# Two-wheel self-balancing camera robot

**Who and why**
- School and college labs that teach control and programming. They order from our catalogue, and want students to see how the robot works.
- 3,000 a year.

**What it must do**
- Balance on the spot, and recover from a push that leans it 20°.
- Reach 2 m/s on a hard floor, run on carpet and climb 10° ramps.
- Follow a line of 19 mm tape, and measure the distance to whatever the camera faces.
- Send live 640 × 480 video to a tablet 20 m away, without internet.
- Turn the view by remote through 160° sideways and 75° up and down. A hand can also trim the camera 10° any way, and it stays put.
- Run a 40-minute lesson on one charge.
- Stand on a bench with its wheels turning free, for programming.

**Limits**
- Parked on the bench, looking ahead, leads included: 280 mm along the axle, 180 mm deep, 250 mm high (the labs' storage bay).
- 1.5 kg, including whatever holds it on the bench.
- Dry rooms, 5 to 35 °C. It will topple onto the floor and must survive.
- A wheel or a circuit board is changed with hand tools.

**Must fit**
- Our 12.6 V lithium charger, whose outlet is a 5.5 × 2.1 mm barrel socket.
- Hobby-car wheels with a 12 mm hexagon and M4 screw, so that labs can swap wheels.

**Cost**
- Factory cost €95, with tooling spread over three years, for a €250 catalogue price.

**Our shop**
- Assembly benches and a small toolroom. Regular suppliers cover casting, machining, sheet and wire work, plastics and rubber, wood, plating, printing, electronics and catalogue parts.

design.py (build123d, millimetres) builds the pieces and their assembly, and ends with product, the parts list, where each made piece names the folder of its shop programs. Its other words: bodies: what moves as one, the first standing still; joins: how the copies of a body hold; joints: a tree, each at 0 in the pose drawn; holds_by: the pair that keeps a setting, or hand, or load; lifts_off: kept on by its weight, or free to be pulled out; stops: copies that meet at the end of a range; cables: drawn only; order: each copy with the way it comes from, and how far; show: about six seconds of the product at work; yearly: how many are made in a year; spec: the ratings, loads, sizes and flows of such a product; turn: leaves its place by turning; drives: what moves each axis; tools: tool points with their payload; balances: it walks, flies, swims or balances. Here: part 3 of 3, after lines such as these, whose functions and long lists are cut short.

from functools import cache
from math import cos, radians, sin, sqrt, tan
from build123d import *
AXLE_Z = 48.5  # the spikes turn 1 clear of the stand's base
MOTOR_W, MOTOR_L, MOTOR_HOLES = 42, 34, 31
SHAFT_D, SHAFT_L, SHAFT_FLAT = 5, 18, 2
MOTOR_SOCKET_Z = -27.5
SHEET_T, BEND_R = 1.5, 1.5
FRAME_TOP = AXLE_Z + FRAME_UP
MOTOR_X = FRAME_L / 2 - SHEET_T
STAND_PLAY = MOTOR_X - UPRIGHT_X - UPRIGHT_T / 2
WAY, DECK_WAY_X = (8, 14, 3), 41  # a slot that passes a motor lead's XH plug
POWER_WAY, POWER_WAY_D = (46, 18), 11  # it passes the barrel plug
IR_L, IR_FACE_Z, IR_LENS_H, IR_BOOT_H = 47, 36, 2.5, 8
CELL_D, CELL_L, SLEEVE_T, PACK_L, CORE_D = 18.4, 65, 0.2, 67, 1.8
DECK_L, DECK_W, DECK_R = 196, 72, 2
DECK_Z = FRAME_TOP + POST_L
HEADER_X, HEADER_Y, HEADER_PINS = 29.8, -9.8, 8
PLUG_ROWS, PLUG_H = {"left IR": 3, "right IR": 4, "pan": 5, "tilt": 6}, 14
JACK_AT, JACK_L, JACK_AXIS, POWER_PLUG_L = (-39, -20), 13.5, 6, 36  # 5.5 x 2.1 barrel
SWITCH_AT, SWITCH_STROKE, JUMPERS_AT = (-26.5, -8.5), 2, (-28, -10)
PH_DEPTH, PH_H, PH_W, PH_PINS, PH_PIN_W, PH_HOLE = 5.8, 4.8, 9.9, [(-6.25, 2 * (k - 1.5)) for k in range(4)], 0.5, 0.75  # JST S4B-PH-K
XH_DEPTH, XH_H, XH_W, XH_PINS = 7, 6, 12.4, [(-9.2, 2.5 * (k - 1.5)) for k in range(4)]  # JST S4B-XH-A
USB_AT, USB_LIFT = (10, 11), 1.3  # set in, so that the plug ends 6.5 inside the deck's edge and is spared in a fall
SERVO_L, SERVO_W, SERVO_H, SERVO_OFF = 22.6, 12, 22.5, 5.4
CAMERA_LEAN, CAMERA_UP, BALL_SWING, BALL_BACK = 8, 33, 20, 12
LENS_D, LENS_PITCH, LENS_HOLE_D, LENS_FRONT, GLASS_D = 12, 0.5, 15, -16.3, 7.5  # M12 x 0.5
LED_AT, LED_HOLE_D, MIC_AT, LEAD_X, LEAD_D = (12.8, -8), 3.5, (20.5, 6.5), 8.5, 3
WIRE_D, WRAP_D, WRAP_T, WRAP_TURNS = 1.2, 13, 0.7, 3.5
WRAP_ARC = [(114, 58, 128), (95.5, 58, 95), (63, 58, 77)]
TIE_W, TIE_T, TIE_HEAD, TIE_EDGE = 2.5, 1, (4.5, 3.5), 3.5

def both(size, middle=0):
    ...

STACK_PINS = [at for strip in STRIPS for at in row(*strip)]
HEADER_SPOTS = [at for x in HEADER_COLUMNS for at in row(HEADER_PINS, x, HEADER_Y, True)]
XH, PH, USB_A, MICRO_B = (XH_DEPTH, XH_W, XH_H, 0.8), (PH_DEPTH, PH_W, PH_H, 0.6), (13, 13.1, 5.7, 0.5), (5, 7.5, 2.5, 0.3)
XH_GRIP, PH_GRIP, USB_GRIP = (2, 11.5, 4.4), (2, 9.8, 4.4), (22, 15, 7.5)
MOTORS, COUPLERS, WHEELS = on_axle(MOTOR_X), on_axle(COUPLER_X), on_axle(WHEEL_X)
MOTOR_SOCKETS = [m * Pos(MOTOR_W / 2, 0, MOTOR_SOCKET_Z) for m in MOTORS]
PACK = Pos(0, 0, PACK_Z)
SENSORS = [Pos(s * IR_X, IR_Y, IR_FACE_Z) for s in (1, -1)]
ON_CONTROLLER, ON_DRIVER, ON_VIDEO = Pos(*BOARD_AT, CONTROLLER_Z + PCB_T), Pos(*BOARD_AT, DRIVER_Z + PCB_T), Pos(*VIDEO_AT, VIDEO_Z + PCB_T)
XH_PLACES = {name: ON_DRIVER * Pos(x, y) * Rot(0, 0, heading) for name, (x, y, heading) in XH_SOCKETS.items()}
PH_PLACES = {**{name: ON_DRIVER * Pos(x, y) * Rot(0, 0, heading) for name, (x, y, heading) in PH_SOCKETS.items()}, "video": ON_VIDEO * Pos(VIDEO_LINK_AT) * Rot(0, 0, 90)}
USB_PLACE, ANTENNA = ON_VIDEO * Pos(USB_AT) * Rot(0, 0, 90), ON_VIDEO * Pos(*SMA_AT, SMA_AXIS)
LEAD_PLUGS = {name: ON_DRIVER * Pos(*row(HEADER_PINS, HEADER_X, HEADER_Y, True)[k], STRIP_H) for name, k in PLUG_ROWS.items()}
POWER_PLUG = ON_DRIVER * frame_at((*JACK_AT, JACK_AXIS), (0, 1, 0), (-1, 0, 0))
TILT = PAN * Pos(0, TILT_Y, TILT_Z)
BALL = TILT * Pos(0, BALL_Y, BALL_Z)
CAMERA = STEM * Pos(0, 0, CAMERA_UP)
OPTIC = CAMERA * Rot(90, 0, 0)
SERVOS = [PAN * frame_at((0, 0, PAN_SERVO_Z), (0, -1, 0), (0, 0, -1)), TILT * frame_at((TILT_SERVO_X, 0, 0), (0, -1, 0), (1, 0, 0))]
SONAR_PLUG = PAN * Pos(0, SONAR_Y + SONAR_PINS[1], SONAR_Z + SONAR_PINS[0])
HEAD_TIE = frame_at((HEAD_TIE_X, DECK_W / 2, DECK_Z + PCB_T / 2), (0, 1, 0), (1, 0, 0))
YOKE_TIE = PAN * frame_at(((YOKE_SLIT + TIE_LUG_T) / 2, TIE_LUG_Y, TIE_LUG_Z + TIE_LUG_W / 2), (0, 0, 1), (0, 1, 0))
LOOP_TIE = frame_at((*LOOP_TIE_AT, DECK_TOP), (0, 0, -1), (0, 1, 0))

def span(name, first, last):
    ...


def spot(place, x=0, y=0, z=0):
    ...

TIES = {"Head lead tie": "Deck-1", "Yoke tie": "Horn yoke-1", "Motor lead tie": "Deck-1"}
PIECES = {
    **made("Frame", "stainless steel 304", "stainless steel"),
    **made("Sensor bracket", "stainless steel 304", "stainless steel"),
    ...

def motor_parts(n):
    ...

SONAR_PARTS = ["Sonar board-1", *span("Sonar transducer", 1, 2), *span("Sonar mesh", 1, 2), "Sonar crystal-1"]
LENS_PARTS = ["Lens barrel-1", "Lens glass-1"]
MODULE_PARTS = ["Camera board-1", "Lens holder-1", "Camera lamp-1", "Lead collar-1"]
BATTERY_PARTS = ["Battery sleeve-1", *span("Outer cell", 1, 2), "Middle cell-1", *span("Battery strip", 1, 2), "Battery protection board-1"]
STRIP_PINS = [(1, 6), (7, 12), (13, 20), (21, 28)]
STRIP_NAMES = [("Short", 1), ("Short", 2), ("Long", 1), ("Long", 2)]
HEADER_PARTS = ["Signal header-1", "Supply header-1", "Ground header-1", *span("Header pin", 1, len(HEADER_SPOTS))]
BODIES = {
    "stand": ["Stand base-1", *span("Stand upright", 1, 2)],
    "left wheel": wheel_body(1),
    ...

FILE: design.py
JOINS = [
    *[join for n in (1, 2) for join in (
        [f"Battery pad-{n}", "Frame-1", "glue"], ["Battery sleeve-1", f"Battery pad-{n}", "glue"],  # by the tape's own adhesive
        [f"Tyre-{n}", f"Rim-{n}", "glue"], [f"Sonar transducer-{n}", "Sonar holder-1", "glue"], [f"Stand upright-{n}", "Stand base-1", "glue"],
        [f"End cap-{n}", "Front shell-1", "glue"], [f"End plate-{n}", f"End cap-{n}", "glue"])],
    *[[f"Set screw-{n}", f"Coupler-{(n + 1) // 2}", "glue"] for n in (1, 2, 3, 4)],  # thread locker that a key undoes
    ["Horn yoke-1", "Servo case-1", "clamp"], ["Pin yoke-1", "Servo case-1", "clamp"],
    *[[f"{tie}-1", holder, "tie"] for tie, holder in TIES.items()],
    ["Camera foot-1", "Cradle-1", "snap"], ["Friction pad-1", "Ball clamp-1", "glue"], ["Ball stem-1", "Front shell-1", "glue"],
    ["Bezel-1", "Front shell-1", "glue"], ["Focus ring-1", "Lens barrel-1", "glue"],
    *[[part, "Controller board-1", "solder"] for part in [*span("Socket contact", 1, len(STACK_PINS)), "Serial jumpers-1", "Micro USB socket-1"]],
    *[[part, "Driver board-1", "solder"] for part in [*span("Stacking pin", 1, len(STACK_PINS)), *span("Header pin", 1, len(HEADER_SPOTS)),
                                                      "Barrel jack-1", "Power switch-1", *span("XH socket", 1, 2), *span("PH socket", 1, 2)]],
    *[[part, "Video board-1", "solder"] for part in ("PH socket-3", "USB socket-1", "Antenna socket-1")],
    # Plugs hold by sprung contacts and pull off by hand
    *[[f"Stacking pin-{n}", f"Socket contact-{n}", "press"] for n in range(1, len(STACK_PINS) + 1)],
    *[[f"Lead plug-{n}", f"Header pin-{HEADER_PINS + k + 1}", "press"] for n, k in enumerate(PLUG_ROWS.values(), 1)],
    *[[f"{kind} plug-{n}", f"{kind} socket-{n}", "press"] for kind, count in (("XH", 2), ("PH", 3), ("Motor", 2), ("USB", 1)) for n in range(1, count + 1)],
    ["Barrel plug-1", "Barrel jack-1", "press"], ["Sonar plug-1", "Sonar board-1", "press"],
    # Inside bought units. The lens holder is screwed on from behind, and the protection board lies under the shrunk sleeve
    ["Lens glass-1", "Lens barrel-1", "glue"], ["Lens holder-1", "Camera board-1", "glue"], ["Camera lamp-1", "Camera board-1", "solder"],
    ["Battery protection board-1", "Battery sleeve-1", "glue"], *[[f"Battery strip-{n}", "Middle cell-1", "weld"] for n in (1, 2)],
]

UP, DOWN, LEFT, RIGHT, BACK = [0, 0, 1], [0, 0, -1], [1, 0, 0], [-1, 0, 0], [0, 1, 0]
STEM_UP, LENS_OUT = [0, sin(radians(CAMERA_LEAN)), cos(radians(CAMERA_LEAN))], [0, -cos(radians(CAMERA_LEAN)), sin(radians(CAMERA_LEAN))]
LENS_IN = [-v for v in LENS_OUT]


def put(parts, way=None, travel=20, **words):
    return {"put": [parts] if isinstance(parts, str) else parts, **({"from": way, "travel": travel} if way else {}), **words}


def group(name, *steps):
    return {"group": name, "steps": list(steps)}


def wheel_steps(n, out):
    return [put(f"Coupler-{n}", out), put(f"Set screw-{2 * n - 1}", [0, -out[0], 0], 8), put(f"Set screw-{2 * n}", [0, out[0], 0], 8),
            group(f"wheel {n}", put(f"Rim-{n}"), put(f"Tyre insert-{n}", out, 45), put(f"Tyre-{n}", out, 45)),
            put(f"@wheel {n}", out, 40), put(f"Wheel washer-{n}", out, 30), put(f"Wheel screw-{n}", out, 30)]


ORDER = [
    put("Frame-1"), put("Sensor bracket-1", UP), put(span("Bracket screw", 1, 2), UP), put(span("Bracket nut", 1, 2), DOWN, 50),
    put(span("Long spacer", 1, 4), UP), put(span("Spacer screw", 1, 4), DOWN, 50),
    *[step for n, out in ((1, LEFT), (2, RIGHT)) for step in (
        put(motor_parts(n), path=[[-out[0] * (SHAFT_L + 0.5), 0, 0], [0, 0, -60]]),
        put(span("Motor washer", 4 * n - 3, 4 * n), out), put(span("Motor screw", 4 * n - 3, 4 * n), out))],
    *[put(f"Motor plug-{n}", path=[[0, -s * 8, 0], [-s * (MOTOR_X + MOTOR_SOCKET_Z), 0, 0], [0, s * 33, 0], [0, 0, 40]]) for n, s in ((1, 1), (2, -1))],
    put(span("Battery pad", 1, 2), UP, 40), put(BATTERY_PARTS, UP, 40),
    *[step for n in (1, 2) for step in (
        put([f"IR sensor-{n}", f"IR window-{n}", f"IR cap-{n}"], UP, 50), put(f"Ring nut-{n}", UP, 25), put(f"Ring nut-{n + 2}", DOWN, 45))],
    group("camera",
          put("Camera foot-1"), put("Ball stem-1", path=[[0, 0, -3], [-2.5 * v for v in STEM_UP], [0, -0.5, 0], [-30 * v for v in STEM_UP]]),
          group("clamp", put("Ball clamp-1"), put("Friction pad-1", UP)), put("@clamp", DOWN), put(span("Clamp screw", 1, 2), DOWN),
          put("Front shell-1", LENS_OUT), put([*MODULE_PARTS, *LENS_PARTS], LENS_IN, 30), put("Rear shell-1", LENS_IN), put(span("Shell screw", 1, 2), LENS_IN),
          put("End cap-1", LEFT), put("End cap-2", RIGHT), put("End plate-1", LEFT), put("End plate-2", RIGHT),
          put("Bezel-1", LENS_OUT), put("Focus ring-1", LENS_OUT)),
    group("head",
          put("Pin yoke-1"), put(["Servo case-1", "Servo output-1"], LEFT), put("Cradle-1", path=[[-3.5, 0, 0], [0, 0, 30]]),
          put(["Servo case-2", "Servo output-2"], LEFT, 40), put(span("Servo screw", 1, 2), LEFT),
          put("Horn yoke-1", LEFT, 30), put(span("Yoke screw", 1, 2), RIGHT, 30),
          put("Arm horn-1", LEFT), put("Spline screw-2", LEFT), put("Arm horn screw-1", LEFT),
          put("Sonar holder-1", UP), put("Head screw-3", UP), put("Head nut-3", DOWN),
          put(SONAR_PARTS, path=[[0, 4.5, 0], [0, 0, 40]]), put("Sonar plug-1", UP)),
    group("pan base", put("Pan base-1"), put("Cross horn-1", UP), put(span("Cross horn screw", 1, 2), DOWN)),
    group("deck",
          put("Deck-1"), put(span("Packing nut", 1, 4), UP), put([*span("Board spacer", 1, 4), *span("Video spacer", 1, 4)], UP), put(span("Spacer nut", 1, 8), DOWN),
          put("@pan base", UP), put(span("Head screw", 1, 2), UP), put(span("Head nut", 1, 2), DOWN),
          put("@head", UP), put("Spline screw-1", DOWN), put("@camera", UP, 30)),
    put("@deck", UP), put(span("Deck nut", 1, 4), UP),
    group("controller",
          put("Controller board-1"),
          *[put([f"{size} socket strip-{n}", *span("Socket contact", *pins)], UP) for (size, n), pins in zip(STRIP_NAMES, STRIP_PINS)],
          put(["Serial jumpers-1", "Micro USB socket-1"], UP)),
    put("@controller", UP), put(span("Board screw", 1, 4), UP),
    group("video", put("Video board-1"), put(["PH socket-3", "USB socket-1", "Antenna socket-1"], UP)),
    put("@video", UP), put(span("Board screw", 5, 8), UP), put(["Antenna elbow-1", "Antenna whip-1"], RIGHT),
    group("driver",
          put("Driver board-1"),
          *[put([f"{size} pin strip-{n}", *span("Stacking pin", *pins)], DOWN) for (size, n), pins in zip(STRIP_NAMES, STRIP_PINS)],
          put(HEADER_PARTS, UP), put(["Power switch-1", "Power button-1"], UP), put(["Barrel jack-1", "Jack pin lug-1", "Jack lug-1"], UP),
          put([*span("XH socket", 1, 2), *span("PH socket", 1, 2)], UP)),
    put("@driver", UP), *[put(f"Lead plug-{n}", UP) for n in (1, 2, 3, 4)],
    put("XH plug-1", RIGHT, 10), put("XH plug-2", BACK, 10), put("PH plug-1", LEFT, 10), put("PH plug-2", RIGHT, 10),
    put(["PH plug-3", "USB plug-1"], BACK), put("Barrel plug-1", RIGHT), put("Spiral wrap-1", in_place="wound"), *[put(f"{tie}-1", in_place="tied") for tie in TIES],
    *wheel_steps(1, LEFT), *wheel_steps(2, RIGHT),
    group("stand", put("Stand base-1"), put(span("Stand upright", 1, 2), UP)), put("@stand", DOWN, 60),
]


def parts_of(steps):
    return [name for step in steps for name in (parts_of(step["steps"]) if "group" in step else step["put"]) if name[0] != "@"]


BODIES["chassis"] = [name for name in parts_of(ORDER) if not any(name in body for body in BODIES.values())]

# Rails. 11.1 V (the board takes 7 to 14), 8 A protected, 2.7 A at most: battery, barrel plug, 4 A fuse and two transistors back to back, which also
# block a reversed plug, to both stepper drivers, 1.3 A rms a phase. The power switch, the only stop, works their gates.
# The pack is charged in place, by moving its plug to the charger. The programming port carries data only, and feeds no rail. Both USB ports have an ESD array.
# 5 V, 3 A: step-down on the driver board, to both servos (0.6 A each), the sensors, the controller and, by a 1 A fuse and the link lead, the video board (0.5 A).
# 3.3 V: a regulator on each board, for the processor, for the inertial sensor and the drivers' logic, and for the Wi-Fi module.
# Each stepper has its driver chip and a four-wire lead to an XH socket. Servos and infrared sensors have three-wire leads to the 3 x 8 header,
# the rangefinder and the video board four-wire leads to PH sockets, and the camera a USB lead to the video board. There are no brakes or wheel encoders.
# On the header yellow is signal, red 5 V and brown ground. In every PH socket green is pin 1 (5 V), blue 2 (the controller's output), purple 3 (its input)
# and grey 4 (ground); on the rangefinder they meet Vcc, Trig, Echo and Gnd.
MOTOR_COLOURS, SERVO_COLOURS, SONAR_COLOURS = ("#161616", "#1c9a78", "#2040d0", "#d8202c"), ("#f0b020", "#e04828", "#7a5040"), ("#a0a0a0", "#8c3c90", "#3060d0", "#50c0a0")


def on(body, *points):
    return [(body, Vector(p)) for p in points]


def leaving(body, place, start, heading, run=2):
    """The first two stops of a lead that leaves a place of that body."""
    return on(body, *[spot(place, *(Vector(start) + Vector(heading) * d)) for d in (0, run)])


def in_wrap(x, y, first=0, last=1):
    """Stops along the inside of the spiral wrap, x and y off its middle."""
    spine = Edge.make_three_point_arc(*WRAP_ARC)
    steps = [first + (last - first) * k / 4 for k in range(5)]
    return on("chassis", *[spine.position_at(t) + spine.tangent_at(t).cross(Vector(BACK)) * x + Vector(BACK) * y for t in steps])


def lead(stops, colours=("#141414",), d=WIRE_D, across=LEFT, lay=None, twist=None):
    """Wires side by side along the stops. across is the way they lie at the start; lay gives that way at later stops, by number.
    twist is (first stop, last stop, degrees): there the ribbon turns over, so that each wire meets its own pin."""
    points = [p for _, p in stops]
    legs = [(b - a).normalized() for a, b in zip(points, points[1:])]
    headings = [legs[0], legs[0], *[(a + b).normalized() for a, b in zip(legs[1:-2], legs[2:-1])], legs[-1], legs[-1]]
    keys, sides, fixed, side = {k % len(stops): Vector(way) for k, way in (lay or {}).items()}, [], 1, Vector(across)
    for k, heading in enumerate(headings):
        sides.append((side - heading * side.dot(heading)).normalized())
        if k in keys:
            turn = (sides[k].get_signed_angle(keys[k] - heading * keys[k].dot(heading), heading) + 90) % 180 - 90
            for j in range(fixed + 1, k + 1):
                sides[j] = sides[j].rotate(Axis((0, 0, 0), headings[j]), turn * (j - fixed) / (k - fixed))
            fixed = k
        side = sides[k]
    if twist:
        first, last, degrees = twist
        for k in range(first, len(stops)):
            sides[k] = sides[k].rotate(Axis((0, 0, 0), headings[k]), degrees * min(1, (k - first) / (last - first)))
    return [{"d": d, "finish": f"{colour} plastic",
             "through": [[body, [round(v, 2) for v in p + side * d * (k - (len(colours) - 1) / 2)], [round(v, 3) for v in heading]]
                         for (body, p), side, heading in zip(stops, sides, headings)]} for k, colour in enumerate(colours)]


def to_socket(name):
    place, height = (XH_PLACES[name], XH_H) if name in XH_PLACES else (PH_PLACES[name], PH_H)
    return leaving("chassis", place, (XH_GRIP[0], 0, height / 2), LEFT, 0.5)[::-1]

def motor_lead(n, s, onward, socket, lay):
    """From the motor's plug over its top, up through the frame and the deck, and on to its socket."""
    over = (AXLE_Z + MOTOR_W / 2 + FRAME_TOP - SHEET_T) / 2
    rise = [(17, -35, 53), (20, -35, 62), (24.5, -29, over - 1), (25.5, -23, over), (24.5, -16, over), (23.5, -7, over), (27.5, -0.5, over), (31, 0, over),
            (PACK_L / 2 + 2.3, 0, FRAME_TOP + 1.5), (38, 0, 87), (DECK_WAY_X, 0, DECK_Z)]
    stops = leaving("chassis", MOTOR_SOCKETS[n], (7.5, 0, 0), LEFT, 1) + on("chassis", *[(s * x, s * y, z) for x, y, z in rise]) + onward
    return lead(stops + to_socket(socket), MOTOR_COLOURS, across=UP, lay={4: LEFT, 5: LEFT, 6: LEFT, 9: BACK, 12: BACK, **lay})


def in_tie(body, place, depth, way):
    """Three stops through a tie, that far from the edge or face that it is tied to."""
    return on(body, *[spot(place, depth, 0, way * run) for run in (-TIE_W, 0, TIE_W)])


def layer(k):
    return (k + 0.5) * WIRE_D + 0.1 * (k + 1)


def to_header(name):
    """Up behind the driver board and along its header, in two pairs that pass under the camera's stem and outside the foot's sweep."""
    k = max(PLUG_ROWS.values()) - PLUG_ROWS[name]
    x, y, z = spot(LEAD_PLUGS[name], z=PLUG_H)
    gap, side = 1.4 * (k % 2), (2.2, -3.4)[k // 2]
    arch = on("chassis", (x - 4 + side, 37 + gap, 126), (x - 2 + side, 32 + gap / 2, 138.5 + gap), (x + side, 19, 140.5 + gap), (x + side, 8.5 + gap / 2, 143 + gap),
              (x + side, 4.4 + gap / 2 - 2.4 * (k // 2), 149 + gap / 2), (x + side * 0.6, y + 2.8 + 1.3 * gap, z + 3 + gap))
    return arch + leaving("chassis", LEAD_PLUGS[name], (0, 0, PLUG_H), UP, 0.3 + gap / 2)[::-1]


def from_servo(n, body):
    return leaving(body, SERVOS[n], (SERVO_OFF - SERVO_L / 2, 0, 3 - SERVO_H), RIGHT, 0.5)


def from_sensor(n):
    return leaving("chassis", SENSORS[n], (0, 0, IR_L + IR_BOOT_H), UP, 1)


def to_deck(depth, first):
    """Down the wrap and up through the tie on the deck's rear edge, that far behind the edge."""
    y = DECK_W / 2 + depth
    return in_wrap(0, depth - 4, first) + on("chassis", (52, y + 15, 75.5), (43, y + 9, 82), (40, y + 2.5, 94)) + in_tie("chassis", HEAD_TIE, depth, -1)


FLAT_ON_HEADER, IN_WRAP = dict.fromkeys(range(-8, -1), LEFT), (1, 0, -1)
CABLES = [
    # The battery's lead is one round jacket with these two cores
    *lead(leaving("chassis", POWER_PLUG, (0, 0, POWER_PLUG_L), UP, 1)
          + on("chassis", (-96, -18, 133), (-111, -17, 121), (-123, -11, 110), (-123, 0, 104.5), (-111, 1, 108), (-102, -7, 119), (-92, -14, 127.5), (-76, -16, 130),
               (-50, -15, 128), (-42, -13.5, 122), (-42, -12.5, 115), (-28, -9, 106.5), (-4, 0, 103.5), (18, 17, 108), (35, 19, 108), (*POWER_WAY, DECK_Z))
          + leaving("chassis", PACK, (CELL_L / 2, CELL_D, 0), LEFT, 1)[::-1], ("#141414", "#141414"), CORE_D, UP),
    *lead(to_socket("link")[::-1] + on("chassis", (-50, 24, 134), (-64, 30, 132.5), (-74, 37, 128), (-80, 34, 123.5)) + to_socket("video"),
          SONAR_COLOURS, across=BACK, lay={-2: LEFT}, twist=(1, 6, 180)),
    *lead(leaving("camera", CAMERA, (LEAD_X, 0, -11), DOWN, 3.5) + on("camera", (94, 18, 176)) + on("cradle", (104.5, 27, 168)) + on("yoke", (110, 41, 156))
          + on("chassis", (114, 58, 138)) + to_deck(layer(2) + (WIRE_D + LEAD_D) / 2, 0.06)
          + on("chassis", (16, 43, 96), (-6, 44, 96), (-30, 44, 108), (-44, 44, 120), (-56, 40, 124.7))
          + leaving("chassis", USB_PLACE, (USB_GRIP[0], 0, USB_LIFT + USB_A[2] / 2), LEFT, 1)[::-1], d=LEAD_D),
    # This lead's spare length stands in a loop, tied to the deck at its root and outside the camera's sweep
    *motor_lead(0, 1, on("chassis", (39, 0, 105.5), (28, 2, 106), (13, 10, 103), (7, 22, 101.6)) + in_tie("chassis", LOOP_TIE, -layer(0), 1)
                + on("chassis", (7, 46, 104), (7, 70, 120), (1, 84, 152), (1, 85, 172), (6.5, 84, 179.5), (13, 81, 173), (13.5, 78, 152), (9, 66, 122), (6.5, 46, 106))
                + in_tie("chassis", LOOP_TIE, -layer(1), -1) + on("chassis", (2, 20, 104), (-16, 12, 107), (-36, 9, 110), (-42, 9, 120), (-45.5, 9, 130)),
                "left motor", {17: LEFT, 19: LEFT, 24: BACK, 29: LEFT, 31: LEFT, -4: BACK, -2: BACK}),
    *motor_lead(1, -1, on("chassis", (-42.5, 3, 103), (-42, 16, 105), (-42, 30, 111), (-41, 37, 123), (-35, 41, 132), (-26, 39, 135.5)), "right motor", {-2: LEFT}),
    *lead(from_sensor(0) + on("chassis", (20.5, -52, 104), (27, -49, 115), (40, -43, 123), (50, -38, 119), (57, -26, 110), (60, -8, 105), (58, 18, 105),
                              (46, 31, 110), (30, 34, 111), (20, 36, 115)) + to_header("left IR"), SERVO_COLOURS, lay=FLAT_ON_HEADER, twist=(6, 10, 180)),
    *lead(from_sensor(1) + on("chassis", (-15, -52, 97), (-5, -50, 97.5), (12, -45, 97), (31, -40, 102), (47, -31, 105), (54, -10, 103), (54, 14, 103),
                              (45, 26, 108), (30, 30, 110), (19, 33.5, 114)) + to_header("right IR"), SERVO_COLOURS, across=BACK, lay=FLAT_ON_HEADER, twist=(6, 10, 180)),
    # Each of the head's ribbons has a service loop behind the yoke, which is longer than the pan's whole travel asks
    *lead(from_servo(0, "yoke") + in_tie("yoke", YOKE_TIE, layer(0), 1) + on("yoke", (81, 34, 120.5)) + on("chassis", (74, 54, 113), (73, 74, 111), (83, 73, 110), (90, 57, 107))
          + to_deck(layer(0), 0.52) + on("chassis", (25.5, 37, 103), (24.5, 38.5, 113))
          + to_header("pan"), SERVO_COLOURS, lay={2: LEFT, 4: LEFT, 10: IN_WRAP, 18: UP, 20: UP, **FLAT_ON_HEADER}),
    *lead(from_servo(1, "cradle") + on("yoke", (71, 33, 121)) + on("chassis", (64, 52, 110), (62, 74, 104), (73, 75, 101), (80, 60, 98))
          + to_deck(layer(1), 0.66) + on("chassis", (24.5, 38.6, 102), (24.5, 40.2, 113))
          + to_header("tilt"), SERVO_COLOURS, lay={7: IN_WRAP, 15: UP, 17: UP, **FLAT_ON_HEADER}),
    *lead(leaving("yoke", SONAR_PLUG, (0, 0, PLUG_H), UP, 0.5)
          + on("yoke", (87, -17.5, 168.5), (94, -15, 163.5), (96, -13.5, 150.5), (92.5, -7, 137.5), (91.8, 4, 131.5), (87, 14, 129))
          + in_tie("yoke", YOKE_TIE, layer(1), 1) + on("yoke", (83, 35, 122)) + on("chassis", (78, 53, 118), (76, 74, 118), (86, 74, 117), (94, 59, 112))
          + to_deck(layer(2), 0.44) + on("chassis", (25, 41, 102), (26, 44, 112), (30.5, 40, 126), (30, 30, 135.5), (29.5, 19, 135)) + to_socket("sonar"),
          SONAR_COLOURS, lay={4: LEFT, 6: UP, 8: LEFT, 10: LEFT, 16: IN_WRAP, 24: UP, 26: UP, -4: LEFT, -2: BACK}, twist=(27, 31, -180)),
]

product = {
    "name": "Two-wheel self-balancing camera robot",
    "yearly": 3000,
    "pieces": PIECES,
    "bodies": BODIES,
    "joins": JOINS,
    "joints": [
        {"name": "seat in stand", "type": "slide", "on": "stand", "moves": "chassis", "at": [0, 0, AXLE_Z], "axis": LEFT, "range": both(2 * STAND_PLAY), "lifts_off": True},
        {"name": "left wheel", "type": "hinge", "on": "chassis", "moves": "left wheel", "at": spot(MOTORS[0]), "axis": LEFT},
        {"name": "right wheel", "type": "hinge", "on": "chassis", "moves": "right wheel", "at": spot(MOTORS[1]), "axis": LEFT},
        {"name": "pan", "type": "hinge", "on": "chassis", "moves": "yoke", "at": spot(SERVOS[0]), "axis": UP, "range": [-90, 90]},
        {"name": "tilt", "type": "hinge", "on": "yoke", "moves": "cradle", "at": spot(TILT), "axis": RIGHT, "range": [-5, 85]},
        {"name": "swivel", "type": "ball", "on": "cradle", "moves": "camera", "at": spot(BALL), "axis": STEM_UP,
         "range": {"tilt": both(2 * BALL_SWING), "lean": both(2 * BALL_SWING, BALL_BACK - BALL_SWING - CAMERA_LEAN), "turn": [-180, 180]},
         "holds_by": ["Friction pad-1", "Ball stem-1"]},
        {"name": "focus", "type": "screw", "on": "camera", "moves": "lens", "at": spot(OPTIC, z=8), "axis": LENS_OUT, "pitch": LENS_PITCH, "range": [-180, 720]},
        {"name": "power", "type": "slide", "on": "chassis", "moves": "button", "at": spot(ON_DRIVER, *SWITCH_AT, 5), "axis": DOWN, "range": [0, SWITCH_STROKE],
         "holds_by": ["Power switch-1", "Power button-1"]},
    ],
    "stops": [{"joint": "seat in stand", "at": at, "between": ["Frame-1", f"Stand upright-{n}"]} for n, at in enumerate(both(2 * STAND_PLAY), 1)],
    "drives": [
        # The drivers give 1.3 A rms, 1.84 A at the crest, and so the motor's whole 0.32 N m; on 11.1 V that falls to 0.2 at 450 rpm and 0.18 at 500
        *[{"joint": f"{side} wheel", "by": [f"Motor stator-{n}", f"Motor rotor-{n}"], "rated": 0.2, "peak": 0.32, "speed": 3000} for n, side in ((1, "left"), (2, "right"))],
        *[{"joint": joint, "by": [f"Servo case-{n}", f"Servo output-{n}"], "rated": 0.06, "peak": 0.16, "speed": 600} for n, joint in ((1, "pan"), (2, "tilt"))],
    ],
    "tools": [{"on": "Lens barrel-1", "at": spot(OPTIC, z=-LENS_FRONT), "payload_kg": 0}],
    "balances": True,
    "cables": CABLES,
    "order": ORDER,
    "show": [
        {"move": {"left wheel": 540, "right wheel": 540, "pan": 70}, "seconds": 1.5},
        {"move": {"left wheel": 900, "right wheel": 180, "pan": -70, "tilt": 20}, "seconds": 1.8},
        {"move": {"left wheel": 540, "right wheel": 540, "pan": 0, "tilt": 65}, "seconds": 1.4},
        {"move": {"left wheel": 0, "right wheel": 0, "tilt": 0}, "seconds": 1.5},
    ],
    "spec": {"grams": 1300, "volts": 11.1},  # 1150 g of robot and 150 g of stand
}
